Subject: Driving base for our desktop arm

Hello,

We supply robotics courses to secondary schools and training centres. Teachers want our small desktop arm to drive about the classroom. Please design an indoor teaching base on four mecanum wheels, with a dock for the arm, a tray for loose parts and a controller that pupils can take off and program at their desks. We expect to sell 1,500 a year.

It should carry 5 kg, the arm included, and reach 1 m/s in about a second. Plan for 60 W at 12 V and 150 minutes of driving on a charge. Our standard adapter gives 12 V through a 5.5 × 2.1 mm plug. The floors are dry but uneven: one wheel may stand 10 mm out of line with the other three, and steering must not suffer. The base must look ahead and notice obstacles on all four sides. One push by the teacher has to stop wheels and arm, and letting go must not start them again.

The arm weighs 2.4 kg, draws up to 3 A and tips its base with up to 3 N·m at full stretch. The base is flat and 146 mm square. It has two clearance holes for M3, 137 mm apart and 22 mm behind its centre, and a toe in the middle of its front edge, 40 mm wide, 8 mm high and 4 mm long. Pupils will pick the whole robot up by the arm.

Without the arm it must fit a locker shelf of 520 × 320 × 140 mm and weigh no more than 6 kg. The tray should take a parts box with a 160 × 50 mm footprint.

The cost at the works should stay under €400. The maker moulds plastics, cuts, bends and machines metal, and assembles. It buys castings, pressings, extrusions, rubber, springs, plating, circuit boards and cable looms from regular suppliers.

Kind regards,
Head of product, classroom robotics

**Design reasoning**

**What the classroom asks of each wheel**

The base may weigh 6 kg. I aim for 5 kg, so 10 kg moves when loaded and each wheel carries 24.5 N if the load is even. Gaining 1 m/s in a second takes 10 N, which is 10/4 × 0.05 = 0.125 N·m at each 100 mm wheel, before roller drag. At 1 m/s the wheel turns at 191 rpm. I take a bump as 180 N on one wheel.

**Keeping four wheels down**

A mecanum base steers only while every wheel grips. Four wheels on a rigid frame lose one on a floor that is 10 mm out. Four sprung wheels would cure that, but need four guides and sets of springs. I let the whole front axle rock about a lengthwise pivot instead: one 8 mm shoulder screw in two bronze bushes. Rubber bumpers stop it at 3°, which is 243 × sin 3° = 12.7 mm across the track.

The price is that the chassis stands on three points, the rear wheels and the pivot, until a bumper touches.

**Two motors in one width**

The shelf allows 320 mm. Motors beside each other with belts would add pulleys and tensioners. Placed end to end, two 68 mm gearmotors leave 28 mm between them, and the 20 mm pivot block stands in that gap. The result is 289 mm over the wheels.

Each motor is a bought brushed unit with a 30:1 gearbox and encoder. The cost aim rules out servo drives. The motor gives 0.012 × (1.53 − 0.18) × 30 × 0.72 = 0.35 N·m rated and 0.65 N·m at the 2.7 A limit. With 10.2 V at the bridge it turns at (10.2 − 1.53 × 1.62)/0.012/30 = 21.5 rad/s, or 205 rpm, at rated torque.

Both axles use the same bent channel of 2.5 mm S355, in its cold-forming grade because the bends have a radius of one thickness. One part number and one set of bends serve the cost aim.

**Keeping the wheel's load off the gearbox**

Fixing the wheel straight to the motor shaft is cheapest. But a 180 N bump acts 39.5 mm from the motor's face, and 7.1 N·m in a 6 mm shaft is 335 MPa, all of it carried by the gearbox's own bearings.

So a hollow aluminium spindle is screwed to the beam with the motor. Two 6801 bearings on it carry the hub, and the shaft passes through and only drives. With the bearing centres 7.5 mm apart, the outer one sees 24.5 × 20/7.5 = 65 N from weight and 13 × 50/7.5 = 87 N from side thrust at peak torque. The contact also wanders 42.5 × tan 15° = 11 mm to either side as one roller hands over to the next, so a 180 N bump brings up to 180 × 31/7.5 = 744 N. The static rating is 1,040 N. Spindle and hub are turned, each with its bearing seat finished in one chucking.

**Forty-eight rollers without forty-eight nuts**

Sheet-metal wheel sides would need a screw and nut for every roller. At 72,000 rollers a year that labour decides against them. Two moulded PA6-GF30 plates have blind pockets that open toward each other. They trap twelve plain 3 mm pins, and six screws close the wheel.

Each roller is a TPU tyre moulded over a nylon core, with an acetal bush in each end. The core's 3.6 mm bore stays clear of the pin, so the load enters 3.75 mm from its support. With a whole bump on one bush, the pin sees 180 × 3.75/2.65 = 255 MPa, which hard spring wire bears. The plates' lobes reach a radius of 48.7 mm, 1.3 mm short of the floor.

**A load path past the shells**

The frame is a 3 mm aluminium 5052 pan, laser-cut and bent. A flat sheet 178 mm wide would sag about 1.5 mm under 90 N in the middle of the 280 mm wheelbase. Between the wheels, two 24 mm flanges make the section more than forty times stiffer.

Four posts rise from the frame to a 4 mm dock plate, so the arm's load bypasses the shells. The arm's toe goes under an extruded hook, and two M3 screws hold its base in open threads in two of the posts. Leaning toward the nose, the arm pulls 3/0.095 = 32 N on that pair; toward the tail, 3/0.051 = 59 N.

The two battery boxes are stacked under the plate. Side by side they would stand where the dock posts are. A foam pad under the plate holds them down.

**Skins and boxes**

Vacuum-formed shells would be cheaper to tool, but every boss would have to be glued on. At 1,500 a year I mould two top shells and one lower shell in ABS, 2.5 mm thick. They meet at axle height, so the bezels and rear spindles drop into open notches. Moulding asks for about 1° of draft on upright walls, and for 3° at the seam across the deck, where the mould halves shut against each other.

Lenses, cradle, controller case and battery boxes are also moulded, the battery boxes in flame-retardant ABS. The flat panels are cut from adhesive-backed polycarbonate. Posts are turned and the pivot block is milled.

The controller sits on pegs and magnets, and lifts off once its leads are unplugged. Behind it the tray's rim stands 18 mm above the deck.

**Current, sensing and the stop button**

Two packs of 27 Wh feed the base, each held to 5 A. A converter module on the chassis board is to hold the arm's supply at 12 V. Cruising takes about 1.3 A and the logic 0.5 A, so 54 Wh/(1.8 A × 10.8 V) = 2.8 h.

STOP clears a latch, which cuts the motor rail, arm included, and shorts the windings as a brake. Only KEY sets the latch again.

Four ultrasonic rangers look out at nose, tail and flanks, and a camera looks ahead. The nose leads run through saddles beside the batteries. The front motors' leads flex at the rocker.

**Building it and opening it again**

Axles, chassis board and posts go on the frame first, then the lower shell. Bezels drop in, and the top shells close over them; their leads plug in through the open dock. Batteries, dock plate, wheels and controller follow.

To reach the batteries, take off the arm, undo two screws in the dock's corners and two from below, and lift the plate. A wheel comes off with its cap and four screws.

**Check against the brief**

- Size: met, 463 × 289 × 125 mm over bezels, wheels and keys.
- Mass: not shown. 5 kg is my aim against 6 kg; the parts' masses are to be added up, and the base to be weighed.
- Payload 5 kg: met by the sums above for roller pins, bearings and frame. A bump at the outermost contact bends the axle beam's uprights to 180 × 49/35.4 = 249 MPa, of 355. The lugs of the wheel plates are to be worked out for the same bump, then tested.
- 1 m/s: met at the packs' nominal voltage, 205 rpm against 191, and 242 rpm at the ramp's 0.125 N·m; to be tested with nearly flat packs.
- One second to full speed: to be tested. Roller drag is unknown, and I estimate only 0.16 N·m at that speed from a nearly flat pack. The packs have the current for it even while the arm draws its full 3 A. I estimate that the ramp takes 3.8 A near full speed. That is at 10.8 V; at 9.6 V wheels and logic take (3.8 + 0.5) × 10.8/9.6 = 4.8 A and the arm's converter 4.2 A, or 4.5 A from each pack. With a tenth in hand for the guessed drag, each pack, with its plugs, protection, fuse and current limit, gives 5 A, and the motor rail 2 × 5 − 0.5 = 9.5 A. Packs held to 2.9 A would cost less, but even at 10.8 V the converter takes 3 × 12/(10.8 × 0.9) = 3.7 A, which would leave the wheels 5.8 − 3.7 − 0.5 = 1.6 A.
- 60 W: met even with nearly flat packs, 2 × 5 A × 9.6 V = 96 W. At 2.9 A each they would give 55.7 W.
- 12 V: not yet shown for the arm; missed as a steady voltage for the wheels and the deck's outlet. Their rail follows the packs, from 12.6 V full to about 9.6 V, so the arm has a converter that is to hold its supply at 12 V. At an assumed 90% efficiency it draws 3 × 12/(9.6 × 0.9) = 4.2 A from nearly flat packs for the arm's 3 A. Its 4 W of heat under the deck is to be tested. Losses on the way from nearly flat packs bring its input down to about the 9 V that it needs at least, so its output at full load is to be tested too. The converter must accept less if it sags, and grow if the controller's outlets run beside the arm. The deck's outlet needs a converter too, unless the buyer lets its voltage vary.
- 150 minutes: 2.8 h by estimate with the arm idle; to be tested. An arm at its full 3 A, for which the converter takes 3.7 A, cuts this to 54 Wh/(5.5 A × 10.8 V) = 0.91 h, about 55 minutes. That is a miss: the packs must grow, unless the buyer expects the arm to stay almost idle, as 150 minutes leave it only 54/(2.5 × 10.8) − 1.8 = 0.2 A from the packs.
- Uneven floor: met, 12.7 mm against 10 mm.
- Arm: fits and is held, with 59/(2 × 5) = 6 MPa in its screws. Lifting the robot by it adds 49 N or more; the worst pull is to be worked out from its reach. Stretched sideways while driving, it may lean the chassis onto a bumper; to be tested.
- Obstacles and forward view: rangers on all four sides and a camera; ranges to be tested.
- Stop: planned in the circuit, not yet proven. Without power the arm may drop; the buyer must say whether it needs a brake. Braking and the two-pack current limit are not yet proven, and need a bench test. STOP's cap is red and KEY's grey, because a hurried hand goes for the red one.
- Tray: met, about 178 × 64 mm at its floor, with rounded rear corners that clear the box.
- Controller: lifts off; its circuit has yet to show that USB alone can power it at a desk.
- Charging plug: met, 5.5 × 2.1 mm. The adapter must give the chargers' 2 A, which is to be confirmed.
- Cost: not costed; the parts list is to be priced against €400. Brushed motors, trapped rollers and the shared axle beam serve it.

Floor vents and open wheel arches let in dust and water, so the base suits dry rooms and nothing else.

design.py (build123d, millimetres) builds the pieces and their assembly, and ends with product, the parts list, where each made piece names the folder of its shop programs. Its other words: bodies: what moves as one, the first standing still; joins: how the copies of a body hold; joints: a tree, each at 0 in the pose drawn; lifted: off the floor for this move; stops: copies that meet at the end of a range; rolls: how it runs on the floor; cables: drawn only; order: each copy with the way it comes from, and how far; show: about six seconds of the product at work; along: threaded on before the wire is fixed; carries: the load of its use; yearly: how many are made in a year; spec: the ratings, loads, sizes and flows of such a product; drives: what moves each axis; tools: tool points with their payload. Part 1 of 3:

FILE: design.py
"""Four-wheel mecanum teaching base with an arm dock, a cargo tray and a removable controller. The nose points to -y."""

import math
from functools import cache

from build123d import *


# ---------------------------------------------------------------- running gear
AXLE_Z, FRONT_Y, REAR_Y, TRACK = 50, -142.5, 137.5, 243
ROCK = 3  # degrees that the front axle rocks each way
ROLLERS, ROLLER_ORBIT, ROLLER_SLANT = 12, 42.5, 45
TYRE_D, TYRE_END_D, TYRE_L = 15, 10.4, 39.4
CORE_D, CORE_END_D, CORE_L, CORE_BORE = 8.6, 7.4, 39.8, 3.6  # the bore stays clear of the pin
SLEEVE_D, SLEEVE_BORE, SLEEVE_L, ROLLER_L = 5, 3.2, 4, 40.4  # a bush in each end of a roller takes its load and its thrust
PIN_D, PIN_L, PIN_PLAY, PIN_END_PLAY = 3, 47, 0.15, 0.3
WHEEL_HALF, RIM_HALF, LOBE_R, VALLEY_R = 23, 20, 48.7, 45.6
PLATE_WALL, PLATE_FLOOR, CUP_D, DRUM_R = 2.3, 3, 28.2, 33.6
LUG_D, LUG_Y, LUG_Z = 6.4, 16, 15.5
POCKET_FLARE = 0.5  # leads a pin into its pocket
WHEEL_PCD, PILOT_D = 17, 8
TIE_R, TIE_FLOOR = 24.5, 3.7  # screws that tie two plates together
SPIGOT_D, SPIGOT_L, SPIGOT_PLAY = 5.6, 1.5, 0.1  # each screw's boss nests in the other plate
STUB_AT, STUB_D, STUB_HOLE_D = (-10.5, 2.5), 4, 4.6  # the sprue's stub and its scar stand free in a hole in the other plate's floor
CUP_FILLET = 0.5  # clears the hub's chamfer
CAP_FLOOR, CAP_WELL_D, CAP_FLAT = 2.5, 6.6, 13.5  # a flat on the rim keeps the gate's scar off the cup

# Gearmotor and what it carries, measured outward from the robot's middle; a 37 mm gearbox has six M3 on a 31 circle
MOTOR_FACE, MOTOR_PCD, MOTOR_BOSS_D, SHAFT_D, SHAFT_FLAT = 82, 31, 12, 6, 2.5
GEARBOX_D, GEARBOX_L, CAN_D, MOTOR_L, MOTOR_SOCKET = 37, 24, 33, 68, (0, 21, -61)
MOTOR_BOSS_L, SHAFT_L, SHAFT_FLAT_L = 6, 36, 12
# Each wheel runs on two ball bearings 6801, on a hollow spindle that reaches into it; the motor's shaft passes through and only drives.
BEARING_BORE, BEARING_D, BEARING_W, BEARING_AT, BEARING_GAP = 12, 21, 5, 99, 2.5
BEARINGS_L = 2 * BEARING_W + BEARING_GAP
SPINDLE_NECK_D = 13.5
SPINDLE_FLANGE_D, SPINDLE_FLANGE, SPINDLE_COLLAR_D, SPINDLE_COLLAR, SPINDLE_BORE = 38, 3, 18, 5.5, 7
HUB_D, HUB_RELIEF_D, HUB_RELIEF, HUB_TAP_DEPTH = 27, 18.5, 1, 6.5
HUB_FLOOR, HUB_SEAT = BEARINGS_L + HUB_RELIEF, TRACK / 2 - PLATE_FLOOR - BEARING_AT
HUB_L, HUB_BORE_END = HUB_SEAT + 2 * PLATE_FLOOR, MOTOR_FACE + SHAFT_L + 0.4 - BEARING_AT
SET_SCREW_AT, SET_SCREW_L = (HUB_FLOOR + HUB_SEAT) / 2, 8
BREAK = 0.4  # lead-in chamfers

BEAM_T, BRACKET_T = 2.5, 2  # steel; every bend's inner radius is one thickness
BENT_STEEL = "cold-forming steel S355MC"
BEAM_FLOOR, BEAM_HALF, BEAM_SIDE_TOP = -20.5, 22, -8  # about the axle
GUSSET, GUSSET_GAP = (56, 72), 0.2  # the sides rise to the axle between these stations and back the motor ends against a bump
SHAFT_SLOT = 6.6  # a motor's shaft drops in from above, as the two motors stand too close to go in endwise
BEAM_BOLTS = [(x, y) for x in (-45, 45) for y in (-10, 10)]
BLOCK_W, BLOCK_L, BLOCK_TOP, BLOCK_TAP_DEPTH = 20, 34, 9.5, 9.5
BLOCK_SCREWS = [(0, -10), (0, 10)]
# Dowels ISO 2338 square both axles: tight in block and frame, a slip fit in beams and brackets
DOWEL_D, DOWEL_SLIP_D, DOWEL_L, LONG_DOWEL_L = 3, 3.03, 8, 12
BEAM_DOWELS, BRACKET_DOWEL, BLOCK_DOWEL_DEPTH = [(-6, -12), (6, 12)], (0, 14), 6.5
DOWEL_SLOT_L = 4  # a beam's second dowel stands in a slot that points at the first, and takes up their distance
PIVOT_D, PIVOT_L = 8, 50  # shoulder screw ISO 7379
BUSH_D, BUSH_L, BUSH_FLANGE_D, BUSH_FLANGE = 12, 10, 15, 5.8
BUSH_BORE = PIVOT_D + 0.03  # closes to H7 when the bush is pressed in
BRACKET_W, BRACKET_FOOT, BRACKET_TOP_R = 34, 22, 10
BRACKET_BOLTS = [(-10, 14), (10, 14)]
BUMPER_X = 35.5

# ---------------------------------------------------------------- frame
FRAME_Z, FRAME_T, FRAME_HALF, FRAME_FLANGE, FLANGE_SPAN = 19, 3, 89, 24, (-102, 108)
FRAME_TOP = FRAME_Z + FRAME_T
FRAME_NOSE = [(83, -105.5), (87, -105.5), (87, -119), (70, -124), (70, -170), (40, -209)]
FRAME_TAIL = [(83, 112), (70, 120), (70, 170), (46, 205), (28, 225)]
FRAME_VENTS, FRAME_VENT = [(0, 38), (0, 60), (0, 82)], (64, 12)
FLOOR_SCREWS = [(s * x, y) for x, y in ((32, -192), (70, -62), (70, 95), (36, 195)) for s in (-1, 1)]
POST_D, POST_L, POST_TAP_DEPTH = 8, 60, 9
POST_TOP = FRAME_TOP + POST_L
POST_SPIGOT_D, POST_ACCESS_D = 5.5, 7.5  # two posts are pressed into the dock plate, and their screws are reached from below
PITCH = {3: 0.5, 4: 0.7}
M3_CLEAR, M4_CLEAR, CLINCH_M3_D, CLINCH_M4_D, WELL_D = 3.4, 4.5, 4.2, 5.4, 6.5

# ---------------------------------------------------------------- shells
WALL, DRAFT = 2.5, 1
SHUT_OFF = 3  # the lean of seams and notches, along which a mould's halves shut on each other
DECK_Z, SHOULDER_Z, SKIRT, KEEL_Z, BOTTOM_Z, KEEL_SHARE = 100, 95, 10, 17.5, 14, 0.6
SEAM_Y, SEAM_GAP, TONGUE_W, TONGUE_L = 122, 0.4, 80, 4
REBATE, LIP, LIP_H = 1.15, 1.35, 2  # the joint of top and lower shells
# Control points of half the body, tail to nose: (belt line at axle height), (shoulder), (edge of the deck)
LINES = [
    ((0, 230.5), (0, 228.5), (0, 228)),
    ((30, 230.5), (29, 228), (29, 227.5)),
    ((58, 230), (56, 227), (55.5, 226.5)),
    ((80, 226.5), (77, 224.5), (76.5, 224)),
    ((92.5, 219), (88, 218), (87.5, 217.5)),
    ((96.5, 206), (93, 205.5), (92.5, 205.5)),
    ((96.5, 185), (93.5, 185), (92.5, 185)),
    ((96.5, 160), (93.5, 160), (92.5, 160)),
    ((96.5, 125), (93.5, 125), (92.5, 125)),
    ((96.5, 98), (93, 98), (91.5, 98)),
    ((96.5, 88), (93, 88), (91.5, 88)),
    ((100, 80), (92.5, 80), (91, 80)),
    ((109, 61), (92.5, 61), (91, 61)),
    ((112, 53), (92.5, 53), (91, 53)),
    ((111.5, 40), (92.5, 40), (91, 40)),
    ((109, -10), (91.5, -10), (89.5, -10)),
    ((106, -60), (90.5, -60), (88.5, -60)),
    ((105.5, -72), (90.5, -72), (88, -72)),
    ((102.5, -79), (90, -79), (88, -79)),
    ((98.5, -86), (90, -86), (87.5, -86)),
    ((96.5, -93), (90, -93), (87.5, -93)),
    ((96.5, -106), (89.5, -106), (87, -106)),
    ((96.5, -135), (87.5, -135), (84.5, -135)),
    ((96.5, -165), (84.5, -162), (79.5, -161)),
    ((97, -185), (80, -177), (74.5, -175)),
    ((95, -198), (73, -188.5), (68, -184.5)),
    ((84, -209.5), (63, -199), (59, -193.5)),
    ((68, -224), (50, -209.5), (47, -202.5)),
    ((55, -230.5), (38, -214), (35, -207.5)),
    ((32, -230.5), (21, -215.5), (20, -209.5)),
    ((0, -230.5), (0, -215.5), (0, -209.5)),
]
PANELS = [2, 9, 16, 21, 28]  # the rows at which one panel of the skin runs into the next
TRAY_Y, TRAY_TOP, TRAY_RIM, TRAY_FILLET, TRAY_FOOT_FILLET = 157.5, 118, 1.9, 1, 0.6
FRONT_SCREWS = [(-57, 58.5), (57, 58.5), (-82.5, -113.5), (82.5, -113.5)]
REAR_SCREWS = [(-20, 220.5), (20, 220.5)]
FRONT_HOLES = [(s * x, y) for x, y in ((17.5, -128.5), (25, -146.5), (70, -132.5), (70, -152.5)) for s in (-1, 1)]
REAR_HOLES = [(s * 85, y) for y in (129.5, 149.5) for s in (-1, 1)]
INSERT_D, INSERT_L, INSERT_Z = 4, 4, 92.5
ARCH_W, ARCH_H, SHAFT_HOLE_D = 49, 48, 22
HOOD_Z, HOOD_FRONT, HOOD_BACK, HOOD_CROWN = 61, (12.5, -229.5), (21, -206), ((-232, 85), (-222, 92), (-204, 94))
CAMERA_Z, CAMERA_HOLE_D = 76, 10
LAMP_CENTRE, LAMP_R, LAMP_ANGLE, LAMP_SWEEP, LAMP_W, LAMP_Z, LAMP_TOP = (19, -150), 68, -39.5, 46, 5, 83, 94.5
LEDGE_W, LAMP_PEG_ANGLE, LAMP_PEG_D, LED_ANGLE = 15, 19, 2, 10
TAIL_LAMP_AT, TAIL_LAMP_ANGLE, TAIL_LAMP_W, TAIL_LAMP_H, TAIL_FLANGE = (95.5, 205), 25, 39, 24, 2
TAIL_GATE_IN, TAIL_GATE_D = 2.6, 2.2  # each tail lens is gated in its foot, this far behind the skin
SCAR_PLAY, SCAR_DEPTH = 1, 0.7  # of the pocket under a gate's scar, where the gated face rests on another piece
BEZEL_W, RANGER_H, SWITCH_BEZEL_H, BEZEL_RIM, BEZEL_FACE, BEZEL_BACK = 28, 14, 20, 1.5, 1, 1.5
RANGER_GROOVE, SWITCH_GROOVE, TRANSDUCER_D, TRANSDUCER_X = 3.1, 3.6, 10, 7
RANGERS_AT, SWITCH_BEZEL_AT = [(0, -231), (0, 231), (109, -9.5), (-109, -9.5)], (-47.5, 230)
ROCKER_X, ROCKER_HOLE, JACK_X, JACK_D = 5, (8.6, 13.6), -6.5, 8
FLOOR_VENTS, FLOOR_VENT = [(x, 60) for x in range(-32, 33, 8)], (3, 56)

# ---------------------------------------------------------------- deck
FILM_T, FILM_PLAY = 0.5, 0.3
BUTTON_PANEL_AT, BUTTON_PANEL = (-77, 87.5), (25, 51, 11)
BUTTONS, BUTTON_D, BUTTON_TRAVEL = [(-75, 102.5), (-75, 72.5)], 16, 1.5
BUTTON_SEAT = DECK_Z - WALL - 1  # the deck is thicker where a hand strikes it
PORT_PANEL_AT, PORT_PANEL = (79, 102.3), (16, 38, 1.5)
PORTS = {"J1": (77, 115, 4.5, 9.5, 2), "J2": (75.7, 101, 6.8, 13, 0.5), "J3": (75.7, 89, 6.8, 8.2, 0.5)}  # x, y, width, length, corner
DOCK_Y, DOCK_OPENING, DOCK_R, DOCK_PLATE, DOCK_T, DOCK_WALL_Z = -31.5, 163.4, 18, 160, 4, 79.5
DOCK_TOP = POST_TOP + DOCK_T
DIP, DIP_Z = (32, 24, -88, -95), 91
DOCK_RIB_X, DOCK_NOTCHES, DOCK_NOTCH_X, DOCK_NOTCH_Z = 21.5, [(13.5, 18), (-34.5, 20)], 84.5, 86
DOCK_END_RIB_X, DOCK_END_RIB = 60.5, 1.5
# The arm's 146 square base lies flat on the plate with its toe under the tab's lip, and two M3 screws hold it down in the dock posts' open threads
ARM_THREADS, TAB_SCREWS = [(-68.5, -9.5), (68.5, -9.5)], [(-12, -88.5), (12, -88.5)]
TAB_W, TAB_Y, TAB_WALL, TAB_REACH, TAB_TOP, TAB_FOOT, TAB_FOOT_T = 51, -112.5, 2.5, 7, 97, 30, 4
CORNERS, CORNER_HOLES = [((-69, -104.3), 0), ((73.5, -104.8), 90)], [(0, 19), (19, 0)]
CORNER_ARM, CORNER_W, CORNER_T, CORNER_PLAY = 24, 10, 2.5, 0.15  # wear pads, sunk flush with the plate
CORNER_GATE, CORNER_GATE_D = (10, 0), 2.4  # in the underside, over a hole in the dock plate
CRADLE_Y, CRADLE, CRADLE_T, CRADLE_NOTCH, CRADLE_NOTCH_Y = 99, (121, 81, 16), 3.5, (4.3, 47), -4
CRADLE_SCREWS, CRADLE_PEG, CRADLE_PEG_D = [(-52, 0), (30, -28), (0, 33)], (52, 8), 3.6
CABLE_SLOT_X, CABLE_SLOT_Y, CABLE_SLOT = 58.3, 97, (4.4, 41)
FEED_CORES, FEED_D, FEED_PITCH, FEED_DEPTH = 4, 1.6, 2.5, 6  # the controller's power lead: single cores of AWG 22 that end in the contacts of JST XH plugs
PLUG_HOLE_AT, PLUG_HOLE = (56, 86), (7, 15, 1)  # lets a plug through before the cradle covers it
MAGNETS, MAGNET_D, MAGNET_T, MAGNET_SUNK = [(-15, 0), (15, 0)], 10, 2, 0.1
MAGNET_POCKET_D, MAGNET_DEPTH = MAGNET_D + 0.25, MAGNET_T + MAGNET_SUNK

# ---------------------------------------------------------------- controller and battery boxes share one footprint
BOX, BOX_WALL, BOX_FLOOR = (95, 80, 8), 2.2, 2
BOX_SCREWS = [(x, y) for x in (-39, 39) for y in (-31.5, 31.5)]
BOX_PEGS, BOX_PEG_D, BOX_PEG_H, BOX_PILOT_D = [(-30, 0), (30, 0)], 5, 1.8, 1.7
PEG_LEAD = 0.8  # chamfer on each peg and on its hole
CONTROLLER_GATE_D = 4  # the sprue in the middle of the controller's underside
CONTROLLER_SPLIT, CONTROLLER_H, KEY_TOP, COVER_T, FACE, FACE_T = 10.4, 21, 21.5, 2.8, (89, 74, 5.5), 1
KEYPAD_AT, KEYPAD_D, KEY_D, KEY_RING, KEY_SPOKE, KEY_PLAY = (-12, 0), 40, 15, (9.4, 17.5), 2, 0.2
KEY_PLACES = [(KEYPAD_AT[0] + x, y) for x, y in ((0, 0), (13, 0), (0, 13), (-13, 0), (0, -13))]
TACT_H, KEY_PROPS, DISPLAY_HEADER = 4.3, [(-6, -15), (-6, 15)], 18
WINDOW_AT, WINDOW, SCREEN = (26.2, 0), (22, 41, 3), (15, 30, 0.5)
# Controller sockets: the way that each faces, its place along that wall and its window's width at the case's joint
# Power, data and USB face the two free ends; the friction-lock sockets are flush with the case, so that each plug stands out to be gripped
CONTROLLER_PORTS = {
    "J1": (0, -17.5, 13.9), "J2": (0, -1.5, 13.4), "J9": (0, 17, 15.9), "J4": (180, 17.5, 13.4), "J3": (180, 1.5, 13.9), "J14": (180, -17, 13.3),
    "J5": (90, -27, 11.3), "J6": (90, -14, 11.3), "J7": (90, -1, 11.3), "J8": (90, 12, 8.9), "J10": (90, 25, 11.3),
    "J13": (270, -27.5, 8.9), "J12": (270, -16, 11.3), "J11": (270, -3.3, 11.3), "J16": (270, 10.7, 13.9), "J17": (270, 26, 13.9),
}
SOCKET_SUNK, SOCKET_HEAD = 0.2, 0.4  # behind the case's face, and below the cover's rim
PORT_SILL, USB_HEAD = 3.2, 12.5  # the USB-C window runs on into the cover, for a plug's grip of 12.35 x 6.5
BATTERY_Y, BATTERY_H, CELL_D, CELL_L, LEAD_X, LEAD_NOTCH = -38, 28.5, 18.6, 70, 28, (8.4, 2.2)
PAD, PAD_T = (50, 30, 3), 4.5  # foam that the dock plate squeezes onto the batteries by a third

# ---------------------------------------------------------------- boards and camera
BOARD_T = 1.6
MAIN_BOARD_Y, MAIN_BOARD, STANDOFF_L = 61, (140, 94, 3), 12
MAIN_HOLES = [(x, y) for x in (-64, 0, 64) for y in (-42, 42)]
MAIN_POSTS, MAIN_POST_HOLE_D = [(x, y - MAIN_BOARD_Y) for x, y in FRONT_SCREWS[:2]], POST_D + 2  # two posts pass through the board
# Keyed sockets on the chassis board; those of the top shells, the batteries and the controller lie under the dock's opening
SOCKETS = {
    "battery 1": (25.5, -41), "battery 2": (11.5, -41), "charger": (-12.8, -41), "main switch": (-27, -41),
    "front left": (43, -41), "front right": (-43, -41), "rear left": (43, 41), "rear right": (-43, 41),
    "left head lamp": (65.5, -32), "left tail lamp": (65.5, -24), "ports": (58.5, -30), "controller power": (58.5, -15.2),
    "right head lamp": (-65.5, -32), "right tail lamp": (-65.5, -24), "key button": (-65, -16), "stop button": (-58.5, -31), "controller data": (-58.5, -18),
    "left ranger": (65.5, 12), "nose ranger": (65.5, 25), "right ranger": (-65.5, 12), "camera": (-65.5, 25), "tail ranger": (-14, 41),
}
SADDLE_X, SADDLE_YS, SADDLE = 56.5, (-25, -62), (12, 36, 3)  # self-adhesive loops for the leads to the nose
LAMP_SOCKET, PORT_SOCKET = (-4, 0), (-7.5, 0)
CONTROLLER_BOARD = (89, 74, 5)
PORT_BOARD_AT, PORT_BOARD, PORT_BOARD_TOP, PORT_HOLES = (74.5, 99), (24, 44, 2), 91, [(-8, -17), (-8, 17), (8, -17)]
LAMP_BOARD, LAMP_BOARD_TOP, LAMP_HOLES, LAMP_BOARD_R = (20, 32, 2), 77.5, [(-5.5, -11), (-5.5, 11)], 60.5
CAMERA_Y, CAMERA_PCB, CAMERA_PITCH, CAMERA_FOOT, CAMERA_T, CAMERA_W = -207, 25, 21, 19, 1.5, 30
CAMERA_BOLTS = [(-9, 13), (9, 13)]

CUT = Mode.SUBTRACT
FOOT = (Align.CENTER, Align.CENTER, Align.MIN)
HANG = (Align.CENTER, Align.CENTER, Align.MAX)
FLIP = Rot(180, 0, 0)


# ================================================================ features, added to the part that is being built
def polar(r, angle):
    return r * math.cos(math.radians(angle)), r * math.sin(math.radians(angle))


def bolt_circle(d, count, start=0):
    return [polar(d / 2, start + k * 360 / count) for k in range(count)]


def moved(points, x=0, y=0):
    return [(px + x, py + y) for px, py in points]


def seen(place, points):
    """Points of a placed piece, in the plan of the product."""
    return [tuple((place * Pos(p)).position)[:2] for p in points]


def grown(size, by):
    return size[0] + 2 * by, size[1] + 2 * by, size[2] + by


def rods(d, z0, z1, places=((0, 0),), draft=0, mode=Mode.ADD):
    """Round bosses or holes, d across at z0, that narrow toward z1 by the draft."""
    high = abs(z1 - z0)
    radii = [d / 2, d / 2 - high * math.tan(math.radians(draft))]
    with Locations(*[(x, y, (z0 + z1) / 2) for x, y in places]):
        if draft:
            Cone(*(radii if z1 > z0 else radii[::-1]), high, mode=mode)
        else:
            Cylinder(d / 2, high, mode=mode)


def pads(size, z0, z1, places=((0, 0),), draft=0, mode=Mode.ADD):
    """Pads or pockets of size (width, length, corner radius) at z0, that narrow toward z1 by the draft."""
    with BuildSketch(*[Plane((x, y, z0), x_dir=(1, 0, 0), z_dir=(0, 0, z1 - z0)) for x, y in places]) as plan:
        RectangleRounded(*size) if size[2] else Rectangle(*size[:2])
    extrude(plan.sketch, abs(z1 - z0), taper=draft, mode=mode)


def revolved(points, mode=Mode.ADD):
    """A turned form from its half section (radius, z)."""
    with BuildSketch(Plane.XZ) as half:
        Polygon(*points, align=None)
    revolve(half.sketch, Axis.Z, mode=mode)


def drilled(d, z0, z1, places=((0, 0),)):
    """Blind holes that end in the drill's point."""
    rods(d, z0, z1, places, mode=CUT)
    with Locations(*[Pos(x, y, z1) * Rot(X=180 * (z1 < z0)) for x, y in places]):
        Cone(d / 2, 0, 0.3 * d, align=FOOT, mode=CUT)


def tapped(d, z0, z1, places=((0, 0),)):
    """Blind threads, drilled three pitches deeper."""
    rods(d, z0, z1, places, mode=CUT)
    drilled(d - PITCH[d], z0, z1 + math.copysign(3 * PITCH[d], z1 - z0), places)


def countersinks(z, places, depth):
    """Seats for M3 screws to ISO 10642."""
    with Locations(*[(x, y, z) for x, y in places]):
        CounterSinkHole(M3_CLEAR / 2, 3.4, depth, counter_sink_angle=90)


def pegs(z, way):
    """The pegs that locate a box, with a chamfered tip."""
    shank = BOX_PEG_H - PEG_LEAD
    rods(BOX_PEG_D, z, z + way * shank, BOX_PEGS)
    rods(BOX_PEG_D, z + way * shank, z + way * BOX_PEG_H, BOX_PEGS, 45)


def peg_holes(z, way):
    """Their holes through a box's floor, with a chamfered mouth."""
    rods(BOX_PEG_D + 0.3, z, z + way * BOX_FLOOR, BOX_PEGS, mode=CUT)
    rods(BOX_PEG_D + 0.3 + 2 * PEG_LEAD, z, z + way * PEG_LEAD, BOX_PEGS, 45, CUT)


def rings(part):
    """The edges that run all the way round."""
    return part.edges().filter_by(lambda edge: edge.is_closed)


def bent(path, thickness, plane):
    """The section of a strip: path is its middle line, and each bend has an inner radius of one thickness."""
    with BuildSketch(plane) as section:
        with BuildLine():
            FilletPolyline(*path, radius=1.5 * thickness)
        trace(line_width=thickness)
    return section.sketch


# ================================================================ the body's surfaces
def both_sides(column):
    half = [Vector(*row[column]) for row in LINES]
    return half + [Vector(-p.X, p.Y) for p in half[-2:0:-1]]


BELT, SHOULDER, DECK = (both_sides(column) for column in range(3))


def neighbours(points):
    return zip(points[-1:] + points[:-1], points, points[1:] + points[:1])


def inward(points):
    return [Vector((c - a).Y, -(c - a).X).normalized() for a, _, c in neighbours(points)]


def inset(points, by):
    return [p + n * by for p, n in zip(points, inward(points))]


def ring(points, z):
    """The closed B-spline of these control points at height z, with an edge for each panel of the body."""
    knots = [((a + b * 4 + c) / 6 + Vector(0, 0, z), (c - a) / 2) for a, b, c in neighbours(points)] * 2
    starts = PANELS + [len(points) - k for k in PANELS[::-1]] + [len(points) + PANELS[0]]
    runs = [knots[a:b + 1] for a, b in zip(starts, starts[1:])]
    return Wire([Edge.make_spline([p for p, _ in run], [run[0][1], run[-1][1]], parameters=list(range(len(run))), scale=False) for run in runs])


def behind(contour, u, rise, depth):
    """The points that lie depth behind a sloping surface, whose contour(u) climbs by rise from u = 0 to 1."""
    here, further = contour(u), contour(u + 0.01)
    return [p + n * depth * math.hypot(1, (q - p).dot(n) / (0.01 * rise)) for p, q, n in zip(here, further, inward(here))]


def side_lofts(way, end_z, reach, depth):
    """The skirt beside the belt line and the S-shaped flank beyond it, upward (way 1) or downward (-1), and the last ring."""
    def contour(u):
        share = reach * (0.36 * u * (1 - u) ** 2 + 2.4 * u * u * (1 - u) + u ** 3)
        return [a + (b - a) * share for a, b in zip(inset(BELT, 0.5), SHOULDER)]

    start = AXLE_Z + way * SKIRT
    rise, past = abs(end_z - start) - 0.4 * depth, 3 * bool(depth)
    rings = [ring(behind(contour, k / 5, rise, depth), start + way * rise * k / 5) for k in range(6)]
    belt = ring(inset(BELT, depth - 0.05 * past), AXLE_Z - way * past)
    return [Solid.make_loft([belt, rings[0]], ruled=True), Solid.make_loft(rings)], rings[-1], contour(1)


def belt_band(by, z0, z1):
    return Solid.extrude(Face(ring(inset(BELT, by), z0)), (0, 0, z1 - z0))


def on_belt(x, y):
    """The place on the belt line that is nearest to x, y; its z points out of the body and its y up."""
    line = ring(BELT, AXLE_Z).edges().sort_by(lambda edge: edge.distance_to((x, y, AXLE_Z)))[0]
    point = line.closest_points(Vertex(x, y, AXLE_Z))[0]
    along = line.tangent_at(point)
    return Plane(point, x_dir=-along, z_dir=(-along.Y, along.X, 0)).location


RANGER_PLACES, SWITCH_BEZEL_PLACE = [on_belt(*p) for p in RANGERS_AT], on_belt(*SWITCH_BEZEL_AT)
TAIL_GATE, = seen(on_belt(*TAIL_LAMP_AT), [(0, 0, -TAIL_GATE_IN)])


def hood(depth):
    """The camera's hood in the nose."""
    (front_x, front_y), (back_x, back_y) = HOOD_FRONT, HOOD_BACK
    with BuildPart() as part:
        for z, side, front in ((HOOD_Z, 0, 0), (DECK_Z, 4, 0.7)):
            with BuildSketch(Plane.XY.offset(z)):
                x0, x1, y0 = front_x - side - depth * 0.7, back_x - side - depth * 1.1, front_y + front + depth
                Polygon((-x0, y0), (x0, y0), (x1, back_y), (-x1, back_y), align=None)
        loft(ruled=True)
        with BuildSketch(Plane.YZ):
            with BuildLine():
                crown = ThreePointArc(*[(y, z - 1.15 * depth) for y, z in HOOD_CROWN])
                Polyline(crown @ 1, ((crown @ 1).X, AXLE_Z), ((crown @ 0).X, AXLE_Z), crown @ 0)
            make_face()
        extrude(amount=back_x + 5, both=True, mode=Mode.INTERSECT)
        fillet([e for e in part.edges() if e.center().Z > HOOD_Z + 1 and e.center().Y < back_y - 1], max(3.5 - depth, 1))
    return part.part


def lamp_arc(radius, width, z):
    """The plan of the head lamp at +x, or of its ledge."""
    with BuildSketch(Plane.XY.offset(z)) as plan:
        with BuildLine(mode=Mode.PRIVATE):
            arc = CenterArc(LAMP_CENTRE, radius, LAMP_ANGLE - LAMP_SWEEP / 2, LAMP_SWEEP)
        SlotArc(arc, width)
    return plan.sketch


def along_lamp(*angles):
    return moved([polar(LAMP_R, LAMP_ANGLE + a) for a in angles], *LAMP_CENTRE)


def mirrored(points):
    return points + [(-x, y) for x, y in points]


def dip_section(depth):
    """The walls beside the dock dip, so that a hand can lift the arm out."""
    top, low, lean = DECK_Z + 1, DIP_Z - depth, 0.45 * depth
    with BuildSketch() as dip:
        Polygon((DIP[3] - 1 - 2.8 * lean, top), (DIP[2] - lean, low), (DIP[1] + lean, low), (DIP[0] + 1 + 2.8 * lean, top), align=None)
        fillet(dip.vertices().group_by(Axis.Y)[0], 4 + depth)
    return dip.sketch


def dock_well(depth, mode):
    pads(grown((DOCK_OPENING, DOCK_OPENING, DOCK_R), depth), DECK_Z + 1, DOCK_WALL_Z + WALL - depth, [(0, DOCK_Y)], DRAFT, mode)


@cache
def upper_body(depth=0):
    """The solid form of the top shells, or the room that lies depth behind their skin."""
    lofts, shoulder, _ = side_lofts(1, SHOULDER_Z, 1, depth)
    band = DECK_Z - SHOULDER_Z
    edge = behind(lambda u: [s + (d - s) * u for s, d in zip(SHOULDER, DECK)], 1 - depth / band, band, depth)
    with BuildPart() as body:
        add([*lofts, Solid.make_loft([shoulder, ring(edge, DECK_Z - depth)], ruled=True)])
        add(hood(depth))
        extrude(Plane.YZ * dip_section(depth), TRACK / 2, both=True, mode=CUT)
        # dock well, with two notches for the arm's plugs
        dock_well(depth, CUT)
        for y, length in DOCK_NOTCHES:
            pads(grown((10, length, 1), depth), DECK_Z + 1, DOCK_NOTCH_Z - depth, [(DOCK_NOTCH_X - 4.8, y)], DRAFT, CUT)
        # ledges of the head lamps
        middle = LAMP_R - LAMP_W / 2 - 0.2 + LEDGE_W / 2
        ledge = loft([lamp_arc(middle, LEDGE_W + 2 * depth, LAMP_Z - depth), lamp_arc(middle, LEDGE_W + 2 * depth + 0.5, DECK_Z + 1)], ruled=True, mode=Mode.PRIVATE)
        add([ledge, ledge.mirror(Plane.YZ)], mode=CUT)
    return body.part


@cache
def upper_room():
    """The room under the top shells, rounded by half a wall where the deck and its dips meet the flanks and the dock's well."""
    depth = WALL - 0.05
    ceiling = DECK_Z - depth
    with BuildPart() as roof:
        with BuildSketch(Plane.YZ) as section:
            add(dip_section(depth))
            with Locations((DOCK_Y, ceiling)):
                Rectangle(TRACK, depth + 1, align=(Align.CENTER, Align.MIN))
            fillet(section.vertices().group_by(Axis.Y)[-2].sort_by(Axis.X)[1:-1], depth)
        extrude(amount=TRACK / 2, both=True)
        dock_well(depth, Mode.ADD)
        fillet(roof.edges(Select.NEW).filter_by_position(Axis.Z, DOCK_WALL_Z + WALL, DECK_Z), WALL / 2)
    with BuildPart() as flanks:
        add(side_lofts(1, SHOULDER_Z, 1, depth)[0][1])
        split(bisect_by=Plane.XY.offset(DIP_Z - depth), keep=Keep.BOTTOM)
        fillet(flanks.edges().group_by(Axis.Z)[-1], WALL / 2)
    with BuildPart() as under_dip:
        pads((TRACK, DIP[1] - DIP[2] - 2 * WALL, 0), DIP_Z - 2 * WALL, DIP_Z, [(0, (DIP[1] + DIP[2]) / 2)])
        add(flanks.part, mode=CUT)
    with BuildPart() as room:
        add(upper_body(WALL))
        fillet(room.edges().group_by(Axis.Z)[-1].filter_by(GeomType.BSPLINE), WALL / 2)
        add(roof.part, mode=CUT)
        add(under_dip.part, mode=CUT)
    return room.part


@cache
def lower_body(depth=0):
    """The solid form of the lower shell, or the room that lies depth behind its skin."""
    lofts, keel, points = side_lofts(-1, KEEL_Z, KEEL_SHARE, depth)
    floor = ring(inset(points, KEEL_Z - BOTTOM_Z + 0.4 * depth), BOTTOM_Z + depth)
    with BuildPart() as body:
        add([*lofts, Solid.make_loft([keel, floor], ruled=True)])
    return body.part


@cache
def lower_room():
    """The room in the lower shell, rounded where the floor runs into the flanks."""
    with BuildPart() as room:
        add(lower_body(WALL))
        fillet(room.edges().filter_by_position(Axis.Z, BOTTOM_Z, KEEL_Z + WALL), WALL / 2)
    return room.part


def bezel_size(height):
    return BEZEL_W, height, height / 2 - 2.5


@cache
def wall_openings(reach=8):
    """What the top and lower shells leave open between them: bezels, the rear shafts and the front axle's arches."""
    with BuildPart() as tools:
        for place, height in [*((p, RANGER_H) for p in RANGER_PLACES), (SWITCH_BEZEL_PLACE, SWITCH_BEZEL_H)]:
            with BuildSketch(Plane(place).offset(-6)):
                RectangleRounded(*grown(bezel_size(height), 0.2))
            extrude(amount=6 + reach)
        for side in (-1, 1):
            with BuildSketch(Plane((side * (MOTOR_FACE + 4), 0, AXLE_Z), x_dir=(0, side, 0), z_dir=(side, 0, 0))) as plan:
                with Locations((side * FRONT_Y, 0)):
                    w, h = ARCH_W / 2, ARCH_H / 2
                    Polygon((w, 0), (w - 1, h), (1 - w, h), (-w, 0), (1 - w, -h), (w - 1, -h), align=None)
                fillet([v for v in plan.vertices() if abs(v.Y) > 1], 5)
                with Locations((side * REAR_Y, 0)):
                    Circle(SHAFT_HOLE_D / 2)
            extrude(amount=10 + reach)
    return tools.part


def tail_window(more=0, reach=10):
    """The notch of the tail lamp at +x, wider and higher by more."""
    plane = Plane((*TAIL_LAMP_AT, AXLE_Z), x_dir=(*polar(1, TAIL_LAMP_ANGLE + 90), 0), z_dir=(*polar(1, TAIL_LAMP_ANGLE), 0))
    w, h = TAIL_LAMP_W / 2 + more, TAIL_LAMP_H + more
    with BuildPart() as tool:
        with BuildSketch(plane.offset(-20)) as plan:
            Polygon((-w, -4), (w, -4), (w - 2, h), (2 - w, h), align=None)
            fillet(plan.vertices().group_by(Axis.Y)[-1], 5 + more)
        extrude(amount=20 + reach)
    return tool.part


def seam(side):
    """The plane in which the front (-1) or rear (1) shell ends; it leans as a shut-off, and its z points into that shell."""
    return Plane((0, SEAM_Y + side * SEAM_GAP / 2, DECK_Z), x_dir=(1, 0, 0), z_dir=(0, *polar(side, SHUT_OFF)))


HEAD_BOARDS = [Pos(s * LAMP_CENTRE[0], LAMP_CENTRE[1], LAMP_BOARD_TOP - BOARD_T) * Rot(Z=90 + s * (LAMP_ANGLE - 90)) * Pos(LAMP_BOARD_R, 0) for s in (1, -1)]
TAIL_BOARDS = [Pos(s * TAIL_LAMP_AT[0], TAIL_LAMP_AT[1], LAMP_BOARD_TOP) * Rot(Z=90 + s * (TAIL_LAMP_ANGLE - 90)) * Pos(-24, 0) * FLIP for s in (1, -1)]
LAMP_SCREWS = [p for place in HEAD_BOARDS + TAIL_BOARDS for p in seen(place, LAMP_HOLES)]
PORT_SCREWS = moved(PORT_HOLES, *PORT_BOARD_AT)
DECK_INSERTS = FRONT_HOLES + REAR_HOLES + moved(CRADLE_SCREWS, y=CRADLE_Y)


def screw_wells(places, mode):
    rods(WELL_D, DECK_Z + 1, POST_TOP + WALL, places, 0.5, mode)


def top_shell(side):
    """What the front (-1) and rear (1) shells have in common: skin, rebate, bosses and the openings at the belt."""
    def mine(points):
        return [p for p in points if (p[1] - SEAM_Y) * side > 0]

    screws, inserts, lamps = mine(FRONT_SCREWS + REAR_SCREWS), mine(DECK_INSERTS), mine(LAMP_SCREWS)
    with BuildPart() as room:
        add(upper_room())
        add(belt_band(REBATE, AXLE_Z - 1, AXLE_Z + LIP_H + 0.2))
        rods(10.2, DECK_Z, POST_TOP, screws, 0.5, CUT)
        rods(2 * INSERT_D, DECK_Z, INSERT_Z, inserts, DRAFT, CUT)
        rods(6.4, DECK_Z, LAMP_BOARD_TOP, lamps, 0.5, CUT)
        if side > 0:  # webs tie the bosses to the wall beside them
            pads((7, 10, 0), DECK_Z, POST_TOP, moved(REAR_SCREWS, y=5), 0.5, CUT)
            pads((10, 5, 0), DECK_Z, INSERT_Z, [(x + math.copysign(5, x), y) for x, y in REAR_HOLES], DRAFT, CUT)
        else:
            pads((10, 7, 0), DECK_Z, POST_TOP, [(x + math.copysign(5, x), y) for x, y in FRONT_SCREWS[2:]], 0.5, CUT)
            rods(5.2, DECK_Z, PORT_BOARD_TOP, PORT_SCREWS, DRAFT, CUT)
            pads((BUTTON_PANEL[0] + 6, BUTTON_PANEL[1] + 2, 5), DECK_Z, BUTTON_SEAT, moved([BUTTON_PANEL_AT], -2), DRAFT, CUT)
    with BuildPart() as shell:
        add(upper_body())
        add(room.part, mode=CUT)
        split(bisect_by=seam(side))
        add(wall_openings(), mode=CUT)
        screw_wells(screws, CUT)
        rods(M3_CLEAR, POST_TOP - 1, DECK_Z, screws, mode=CUT)
        rods(INSERT_D, INSERT_Z, INSERT_Z + INSERT_L, inserts, mode=CUT)
        rods(3.2, INSERT_Z, DECK_Z, inserts, mode=CUT)
        rods(2.3, LAMP_BOARD_TOP, DECK_Z - WALL, lamps, 0.5, CUT)
    return shell.part


# ================================================================ shells and lamps
@cache
def make_front_shell():
    with BuildPart() as shell:
        add(top_shell(-1))
        # the dock is open below; ledges close the gap round its plate
        pads(grown((DOCK_OPENING, DOCK_OPENING, DOCK_R), -0.5), POST_TOP + 1, DOCK_WALL_Z - 1, [(0, DOCK_Y)], mode=CUT)
        edge, top = DOCK_OPENING / 2 - 1, POST_TOP - 0.2
        pads((122, 4, 0), DOCK_WALL_Z, top, [(0, DOCK_Y + edge)])
        pads((4, 108, 0), DOCK_WALL_Z, top, mirrored([(edge, DOCK_Y + 8)]))
        pads((22, 4, 0), DOCK_WALL_Z, top, mirrored([(TAB_W / 2 + 12, DOCK_Y - edge)]))
        pads((2.5, 2.6, 0), top, DECK_Z - 1, mirrored([(DOCK_RIB_X, DOCK_Y + edge + 0.9)]), 0.5)
        end_ribs = [(DOCK_END_RIB_X - DOCK_END_RIB / 2, DOCK_Y + edge + 0.9), (TAB_W / 2 + 1 + DOCK_END_RIB / 2, DOCK_Y - edge - 0.9)]
        pads((DOCK_END_RIB - 0.1, 2.6, 0), top, DECK_Z - 1, mirrored(end_ribs), 0.5)
        # tongue under the rear shell
        pads((TONGUE_W, 2 * TONGUE_L, 0), DECK_Z - WALL - 2.1, DECK_Z - WALL - 0.1, [(0, SEAM_Y)])
        pads((TONGUE_W, TONGUE_L, 0), DECK_Z - WALL - 1, DECK_Z - WALL, [(0, SEAM_Y - TONGUE_L / 2)])
        # buttons and ports, under their panels
        pads(grown(BUTTON_PANEL, FILM_PLAY), DECK_Z, DECK_Z - FILM_T, [BUTTON_PANEL_AT], mode=CUT)
        rods(BUTTON_D + 0.2, DECK_Z, BUTTON_SEAT, BUTTONS, mode=CUT)
        pads((PORT_PANEL[0] + 2 * FILM_PLAY, PORT_PANEL[1] + 2 * FILM_PLAY + 4, PORT_PANEL[2]), DECK_Z, DECK_Z - FILM_T, moved([PORT_PANEL_AT], y=2), mode=CUT)
        for x, y, *size in PORTS.values():
            pads(size, DECK_Z, DECK_Z - WALL, [(x, y)], mode=CUT)
        rods(BOX_PILOT_D, PORT_BOARD_TOP, DECK_Z - WALL, PORT_SCREWS, mode=CUT)
        # the controller's leads drop through two slots; a peg locates the cradle
        pads((*CABLE_SLOT, 2), DECK_Z, DECK_Z - WALL, mirrored([(CABLE_SLOT_X, CABLE_SLOT_Y)]), mode=CUT)
        pads(PLUG_HOLE, DECK_Z, DECK_Z - WALL, mirrored([PLUG_HOLE_AT]), mode=CUT)
        rods(CRADLE_PEG_D, DECK_Z, DECK_Z + 3, moved([CRADLE_PEG], y=CRADLE_Y), DRAFT)
        # light holes and peg holes in the lamps' ledges
        rods(3, LAMP_Z, LAMP_Z - WALL, mirrored(along_lamp(-LED_ANGLE, 0, LED_ANGLE)), mode=CUT)
        rods(LAMP_PEG_D + 0.2, LAMP_Z, LAMP_Z - WALL, mirrored(along_lamp(-LAMP_PEG_ANGLE, LAMP_PEG_ANGLE)), mode=CUT)
        # the camera looks out under the hood
        with Locations((0, HOOD_FRONT[1], CAMERA_Z)):
            Cylinder(CAMERA_HOLE_D / 2, 10, rotation=(90, 0, 0), mode=CUT)
    return shell.part


def tray_plan(by, z, corner):
    """The tray's outline, by inside the edge of the deck."""
    with BuildSketch(Plane.XY.offset(z)) as plan:
        add(Face(ring(inset(DECK, by), 0)))
        with Locations((0, TRAY_Y + by - 1)):
            Rectangle(TRACK, 100, align=(Align.CENTER, Align.MIN), mode=Mode.INTERSECT)
        fillet(plan.vertices().group_by(Axis.Y)[0], corner)
    return plan.sketch


@cache
def make_rear_shell():
    lean = (TRAY_TOP - DECK_Z) * math.tan(math.radians(DRAFT))
    with BuildPart() as hollow:
        loft([tray_plan(1 + TRAY_RIM + 2 * lean, DECK_Z, 2), tray_plan(1 + TRAY_RIM, TRAY_TOP, 2 + 2 * lean)], ruled=True)
        fillet(hollow.edges().group_by(Axis.Z)[0], TRAY_FILLET)
    with BuildPart() as tray:
        loft([tray_plan(1 - lean, DECK_Z, 4), tray_plan(1, TRAY_TOP, 4 - lean)], ruled=True)
        add(hollow.part, mode=CUT)
        screw_wells(REAR_SCREWS, CUT)
    with BuildPart() as shell:
        add(top_shell(1))
        add(tray.part)
        deck = shell.faces().filter_by(Plane.XY).filter_by_position(Axis.Z, DECK_Z - 0.1, DECK_Z + 0.1).sort_by(Axis.Y)[0]
        fillet(deck.inner_wires().sort_by(SortBy.LENGTH)[-1].edges(), TRAY_FOOT_FILLET)
        add([tail_window(), tail_window().mirror(Plane.YZ)], mode=CUT)
    return shell.part


def floor_wells(mode):
    rods(WELL_D, BOTTOM_Z - 1, FRAME_Z - WALL, FLOOR_SCREWS, DRAFT, mode)


@cache
def make_lower_shell():
    with BuildPart() as lip:
        add(belt_band(LIP, AXLE_Z, AXLE_Z + LIP_H))
        add([tail_window(0.3), tail_window(0.3).mirror(Plane.YZ)], mode=CUT)
    with BuildPart() as shell:
        add(lower_body())
        add(lip.part)
        add(lower_room(), mode=CUT)
        add(wall_openings(), mode=CUT)
        rods(11, BOTTOM_Z + 1, FRAME_Z, FLOOR_SCREWS, DRAFT)
        floor_wells(CUT)
        rods(M3_CLEAR, BOTTOM_Z, FRAME_Z, FLOOR_SCREWS, mode=CUT)
        rods(POST_ACCESS_D, BOTTOM_Z, BOTTOM_Z + WALL, ARM_THREADS, mode=CUT)
        rods(TAIL_GATE_D + SCAR_PLAY, AXLE_Z, AXLE_Z - SCAR_DEPTH, mirrored([TAIL_GATE]), mode=CUT)
        pads((*FLOOR_VENT, 1.4), BOTTOM_Z, BOTTOM_Z + WALL, FLOOR_VENTS, mode=CUT)
    return shell.part


@cache
def make_left_head_lens():
    with BuildPart() as lens:
        loft([lamp_arc(LAMP_R, LAMP_W, LAMP_Z), lamp_arc(LAMP_R - 1.3, 2, LAMP_TOP)], ruled=True)
        rods(LAMP_PEG_D, LAMP_Z, LAMP_Z - WALL, along_lamp(-LAMP_PEG_ANGLE, LAMP_PEG_ANGLE), DRAFT)
    return lens.part


@cache
def make_right_head_lens():
    with BuildPart() as lens:
        add(mirror(make_left_head_lens(), Plane.YZ, mode=Mode.PRIVATE))
    return lens.part


@cache
def make_left_tail_lens():
    with BuildPart() as flange:
        add(upper_body(WALL + 0.05))
        add(tail_window(TAIL_FLANGE), mode=Mode.INTERSECT)
        split(bisect_by=Plane.XY.offset(AXLE_Z))
    with BuildPart() as lens:
        add(upper_body())
        add(tail_window(-0.15), mode=Mode.INTERSECT)
        add(flange.part)
        add(upper_body(WALL + 1.3), mode=CUT)
    return lens.part


@cache
def make_right_tail_lens():
    with BuildPart() as lens:
        add(mirror(make_left_tail_lens(), Plane.YZ, mode=Mode.PRIVATE))
    return lens.part


def bezel(height, groove):
    """A frame whose groove takes the walls of the top and lower shells; z = 0 is the skin."""
    neck = bezel_size(height)
    pads(grown(neck, BEZEL_RIM), 0, BEZEL_FACE, draft=DRAFT)
    pads(neck, 0, -groove)
    pads(grown(neck, BEZEL_RIM), -groove - BEZEL_BACK, -groove, draft=DRAFT)


TRANSDUCERS, BEZEL_CORES = mirrored([(TRANSDUCER_X, 0)]), [(0, -4.3), (0, 4.3)]


@cache
def make_ranger_bezel():
    with BuildPart() as part:
        bezel(RANGER_H, RANGER_GROOVE)
        rods(TRANSDUCER_D + 0.3, BEZEL_FACE, -RANGER_GROOVE - BEZEL_BACK, TRANSDUCERS, DRAFT, CUT)
        rods(2.6, -RANGER_GROOVE - BEZEL_BACK, -0.5, BEZEL_CORES, DRAFT, CUT)
    return part.part


@cache
def make_switch_bezel():
    with BuildPart() as part:
        bezel(SWITCH_BEZEL_H, SWITCH_GROOVE)
        pads(grown(bezel_size(SWITCH_BEZEL_H), -1.2), BEZEL_FACE, -SWITCH_GROOVE, draft=DRAFT, mode=CUT)
        pads((*ROCKER_HOLE, 0.5), 0, -8, [(ROCKER_X, 0)], mode=CUT)
        rods(JACK_D + 0.2, 0, -8, [(JACK_X, 0)], mode=CUT)
    return part.part


# ================================================================ wheels
WHEEL_SCREWS = bolt_circle(WHEEL_PCD, 4, 45)
TIE_WELLS, TIE_BOSSES = bolt_circle(2 * TIE_R, 3, 30), bolt_circle(2 * TIE_R, 3, -30)
MOTOR_SCREWS = [polar(MOTOR_PCD / 2, angle) for angle in (60, 120, 240, 300)]


def roller_place(k, hand=1):
    return Rot(Z=k * 360 / ROLLERS) * Pos(ROLLER_ORBIT, 0) * Rot(X=-hand * ROLLER_SLANT)


def dome(drop):
    """The plate's domed face from the cup to the rim, lower by drop."""
    return (CUP_D / 2, WHEEL_HALF - drop), (DRUM_R, WHEEL_HALF - 1 - drop), (LOBE_R + 0.5, RIM_HALF - drop)


def plate_hollows(mode):
    rods(CUP_D, WHEEL_HALF + 1, PLATE_FLOOR, draft=DRAFT, mode=mode)
    rods(WELL_D, WHEEL_HALF + 1, TIE_FLOOR, TIE_WELLS, 0.6, mode)

@cache
def make_right_hand_plate():
    """One side of a wheel; a second one, turned over, meets it at z = 0."""
    with BuildPart() as lug:
        with Locations((ROLLER_ORBIT, LUG_Y, LUG_Z)):
            Cone(LUG_D / 2 - 0.1, LUG_D / 2, RIM_HALF - 1 - LUG_Z, align=FOOT)
            Sphere(LUG_D / 2 - 0.1, arc_size2=0, align=HANG)
        split(bisect_by=Plane(roller_place(0)).offset(ROLLER_L / 2 + 0.2))
        # the pin's pocket opens along the axle, so that the two plates trap the pin between them
        seat, reach = (PIN_D + PIN_PLAY) / 2, (PIN_L + PIN_END_PLAY) / 2
        with BuildSketch(Plane(roller_place(0)).offset(reach)) as pin_end:
            Circle(seat)
        extrude(pin_end.sketch, -2 * PIN_D, mode=CUT)
        extrude(pin_end.sketch, 2 * PIN_D, dir=(0, 0, -1), mode=CUT)
        with BuildSketch(Plane.YZ.offset(ROLLER_ORBIT)) as mouth:
            y, z = polar(reach, ROLLER_SLANT)
            Polygon((0, 0), (y, 0), (y, z), align=None)
        extrude(mouth.sketch, seat, both=True, mode=CUT)
        with BuildSketch(Plane.XZ.offset(-y)) as flare:
            with Locations((ROLLER_ORBIT, LUG_Z - 2)):
                Trapezoid(2 * (seat + POCKET_FLARE), 2, 90 - math.degrees(math.atan(POCKET_FLARE / 2)))
        extrude(flare.sketch, LUG_D, mode=CUT)
    with BuildPart() as plate:
        with BuildSketch(Plane.XZ):
            with BuildLine():
                face, back = ThreePointArc(*dome(0)), ThreePointArc(*dome(PLATE_WALL))
                Line(face @ 1, back @ 1)
                Polyline(face @ 0, (0, WHEEL_HALF), (0, WHEEL_HALF - PLATE_WALL), back @ 0)
            make_face()
        revolve(axis=Axis.Z)
        with BuildSketch():
            with BuildLine():
                first = math.degrees(math.atan2(LUG_Y, ROLLER_ORBIT))
                angles = [first + k * 180 / ROLLERS for k in range(2 * ROLLERS)]
                Spline(*[polar((LOBE_R, VALLEY_R)[k % 2], a) for k, a in enumerate(angles)], tangents=[polar(1, a + 90) for a in angles], periodic=True)
            make_face()
        extrude(amount=WHEEL_HALF + 1, mode=Mode.INTERSECT)
        # drum, cup and bosses
        root = WHEEL_HALF - PLATE_WALL
        revolved([(DRUM_R - 2.1, 0), (DRUM_R - 0.2, 0), (DRUM_R, root), (DRUM_R - 2.3, root)])
        rods(CUP_D + 2 * PLATE_WALL, root + 1, 0, draft=DRAFT)
        fillet(rings(plate).filter_by_position(Axis.Z, root - 2, root + 0.5), PLATE_WALL / 2)
        rods(10, root + 0.5, 0, TIE_WELLS, 0.6)
        rods(6.6, root + 0.5, 0, TIE_BOSSES, 0.6)
        plate_hollows(CUT)
        fillet(rings(plate).filter_by_position(Axis.Z, PLATE_FLOOR - 0.1, PLATE_FLOOR + 0.1), CUP_FILLET)
        rods(PILOT_D + 0.1, 0, PLATE_FLOOR, mode=CUT)
        rods(M3_CLEAR, 0, TIE_FLOOR, WHEEL_SCREWS + TIE_WELLS, mode=CUT)
        rods(STUB_D, 0, -SPIGOT_L, [STUB_AT], 5)
        rods(STUB_HOLE_D, 0, PLATE_FLOOR, [(STUB_AT[0], -STUB_AT[1])], mode=CUT)
        rods(SPIGOT_D, 0, BREAK - SPIGOT_L, TIE_BOSSES)
        rods(SPIGOT_D, BREAK - SPIGOT_L, -SPIGOT_L, TIE_BOSSES, 45)
        rods(SPIGOT_D + SPIGOT_PLAY, 0, SPIGOT_L + 0.2, TIE_WELLS, mode=CUT)
        rods(SPIGOT_D + SPIGOT_PLAY + 2 * BREAK, 0, BREAK, TIE_WELLS, 45, CUT)
        rods(2.5, -SPIGOT_L, root - 1, TIE_BOSSES, 0.5, CUT)
        with PolarLocations(0, ROLLERS):
            add(lug.part)
    return plate.part


@cache
def make_left_hand_plate():
    with BuildPart() as plate:
        add(mirror(make_right_hand_plate(), Plane.XZ, mode=Mode.PRIVATE))
    return plate.part


def barrel(d, end_d, length, mode=Mode.ADD):
    with BuildSketch(Plane.XZ) as half:
        with BuildLine():
            arc = ThreePointArc((end_d / 2, -length / 2), (d / 2, 0), (end_d / 2, length / 2))
            Polyline(arc @ 1, (0, length / 2), (0, -length / 2), arc @ 0)
        make_face()
    revolve(half.sketch, Axis.Z, mode=mode)


@cache
def make_roller_core():
    with BuildPart() as core:
        barrel(CORE_D, CORE_END_D, CORE_L)
        for way in (-1, 1):
            rods(CORE_BORE, 0, way * CORE_L / 2, draft=-0.55, mode=CUT)
            rods(SLEEVE_D, way * (ROLLER_L / 2 - SLEEVE_L), way * CORE_L / 2, draft=-0.55, mode=CUT)
    return core.part


def sleeve_profile():
    outside, bore, end, c = (SLEEVE_D + 0.1) / 2, SLEEVE_BORE / 2, SLEEVE_L / 2, 0.2
    return [(bore, -end), (outside - c, -end), (outside, c - end), (outside, end - c), (outside - c, end), (bore, end)]


@cache
def make_roller_bush():
    with BuildPart() as bush:
        revolved(sleeve_profile())
    return bush.part


@cache
def make_roller_tyre():
    with BuildPart() as tyre:
        barrel(TYRE_D, TYRE_END_D, TYRE_L)
        fillet(tyre.edges().filter_by(GeomType.CIRCLE).filter_by(lambda e: e.is_closed), 0.6)
        barrel(CORE_D, CORE_END_D, CORE_L, CUT)
    return tyre.part


@cache
def make_roller_pin():
    with BuildPart() as pin:
        Cylinder(PIN_D / 2, PIN_L)
        chamfer(pin.edges().filter_by(GeomType.CIRCLE), BREAK)
    return pin.part


CAP_H = WHEEL_HALF - PLATE_FLOOR


@cache
def make_hub_cap():
    with BuildPart() as cap:
        rods(CUP_D - 0.6, CAP_H - 2, CAP_H, draft=DRAFT)
        chamfer(cap.edges().sort_by(Axis.Z)[-1], 0.5)
        split(bisect_by=Plane.YZ.offset(CAP_FLAT), keep=Keep.BOTTOM)
        rods(10.4, CAP_H - 1, 0, draft=0.6)
        fillet(cap.edges().filter_by(GeomType.CIRCLE).filter_by_position(Axis.Z, CAP_H - 2, CAP_H - 2).sort_by(SortBy.RADIUS)[0], 1)
        rods(CAP_WELL_D, CAP_H, CAP_FLOOR, draft=0.6, mode=CUT)
        rods(M3_CLEAR, 0, CAP_FLOOR, mode=CUT)
    return cap.part


# ================================================================ drives and axles
def hub_outside():
    """Radius and z, from the mouth: the barrel, the wheel's seat and its pilot."""
    r, pilot, c = HUB_D / 2, (PILOT_D - 0.05) / 2, BREAK
    return [(r - c, 0), (r, c), (r, HUB_SEAT - c), (r - c, HUB_SEAT), (pilot, HUB_SEAT), (pilot, HUB_L - c), (pilot - c, HUB_L)]


def hub_inside():
    """From the mouth: one seat (N7) for both outer rings, and a relief for the inner ring and the spindle's tip."""
    seat = (BEARING_D - 0.015) / 2
    return [(seat + BREAK, 0), (seat, BREAK), (seat, BEARINGS_L), (HUB_RELIEF_D / 2, BEARINGS_L), (HUB_RELIEF_D / 2, HUB_FLOOR)]


@cache
def make_hub():
    with BuildPart() as hub:
        revolved([(0, HUB_FLOOR), *hub_inside()[::-1], *hub_outside(), (0, HUB_L)])
        drilled(SHAFT_D - 0.2, HUB_FLOOR, HUB_BORE_END + 0.6)
        rods(SHAFT_D, HUB_FLOOR, HUB_BORE_END, mode=CUT)
        rods(SHAFT_D + 2 * BREAK, HUB_FLOOR, HUB_FLOOR + BREAK, draft=45, mode=CUT)
        rods(3, HUB_L, HUB_L - HUB_TAP_DEPTH, mode=CUT)
        rods(3, HUB_SEAT, BEARINGS_L, WHEEL_SCREWS, mode=CUT)
        with Locations((0, 0, SET_SCREW_AT)):
            Cylinder(2, HUB_D, rotation=(0, 90, 0), align=FOOT, mode=CUT)
    return hub.part


SPACER_D = BEARING_D - 0.15


@cache
def make_bearing_spacer():
    """Keeps the two outer rings apart."""
    with BuildPart() as spacer:
        rods(SPACER_D, 0, BEARING_GAP)
        rods(HUB_RELIEF_D, 0, BEARING_GAP, mode=CUT)
    return spacer.part


SPINDLE_SHOULDER = BEARING_AT - MOTOR_FACE - BEAM_T
SPINDLE_L, SPINDLE_PILOT_L = SPINDLE_SHOULDER + BEARINGS_L, MOTOR_BOSS_L - BEAM_T + 0.5


def spindle_outside():
    """From the tip: the seat (g6) on which both inner rings slide by hand, neck, collar and flange."""
    seat, neck, collar, flange, c = (BEARING_BORE - 0.012) / 2, SPINDLE_NECK_D / 2, SPINDLE_COLLAR_D / 2, SPINDLE_FLANGE_D / 2, BREAK
    return [(seat - c, SPINDLE_L), (seat, SPINDLE_L - c), (seat, SPINDLE_SHOULDER), (neck, SPINDLE_SHOULDER), (neck, SPINDLE_COLLAR + collar - neck),
            (collar, SPINDLE_COLLAR), (collar, SPINDLE_FLANGE), (flange - c, SPINDLE_FLANGE), (flange, SPINDLE_FLANGE - c), (flange, c), (flange - c, 0)]


def spindle_inside():
    """From the back: the bore that centres on the motor's boss, and the way for its shaft."""
    pilot = MOTOR_BOSS_D / 2
    return [(pilot + BREAK, 0), (pilot, BREAK), (pilot, SPINDLE_PILOT_L), (SPINDLE_BORE / 2, SPINDLE_PILOT_L), (SPINDLE_BORE / 2, SPINDLE_L)]


@cache
def make_spindle():
    with BuildPart() as spindle:
        revolved(spindle_outside() + spindle_inside())
        rods(M3_CLEAR, 0, SPINDLE_FLANGE, MOTOR_SCREWS, mode=CUT)
    return spindle.part


# The beam's flat floor, and the height from which its ends and sides overhang their bends
BEAM_FLAT, BEAM_SIDE_HALF, BEAM_RELIEF_Z = BEAM_HALF - 2 * BEAM_T, MOTOR_FACE - 2 * BEAM_T, BEAM_FLOOR + BEAM_T + 1.5


def beam_side():
    """One side of the channel above its bend, as (x, z)."""
    root, end = BEAM_FLOOR + BEAM_T, MOTOR_FACE - GUSSET_GAP
    half = [(BEAM_SIDE_HALF, root), (BEAM_SIDE_HALF, BEAM_RELIEF_Z), (end, BEAM_RELIEF_Z), (end, 0), (GUSSET[1], 0), (GUSSET[0], BEAM_SIDE_TOP)]
    return half + [(-x, z) for x, z in half[::-1]]


def dowel_slot():
    x, y = BEAM_DOWELS[1]
    with BuildSketch() as slot:
        with Locations((x, y)):
            SlotOverall(DOWEL_SLOT_L, DOWEL_SLIP_D, rotation=math.degrees(math.atan2(y, x)))
    return slot.sketch
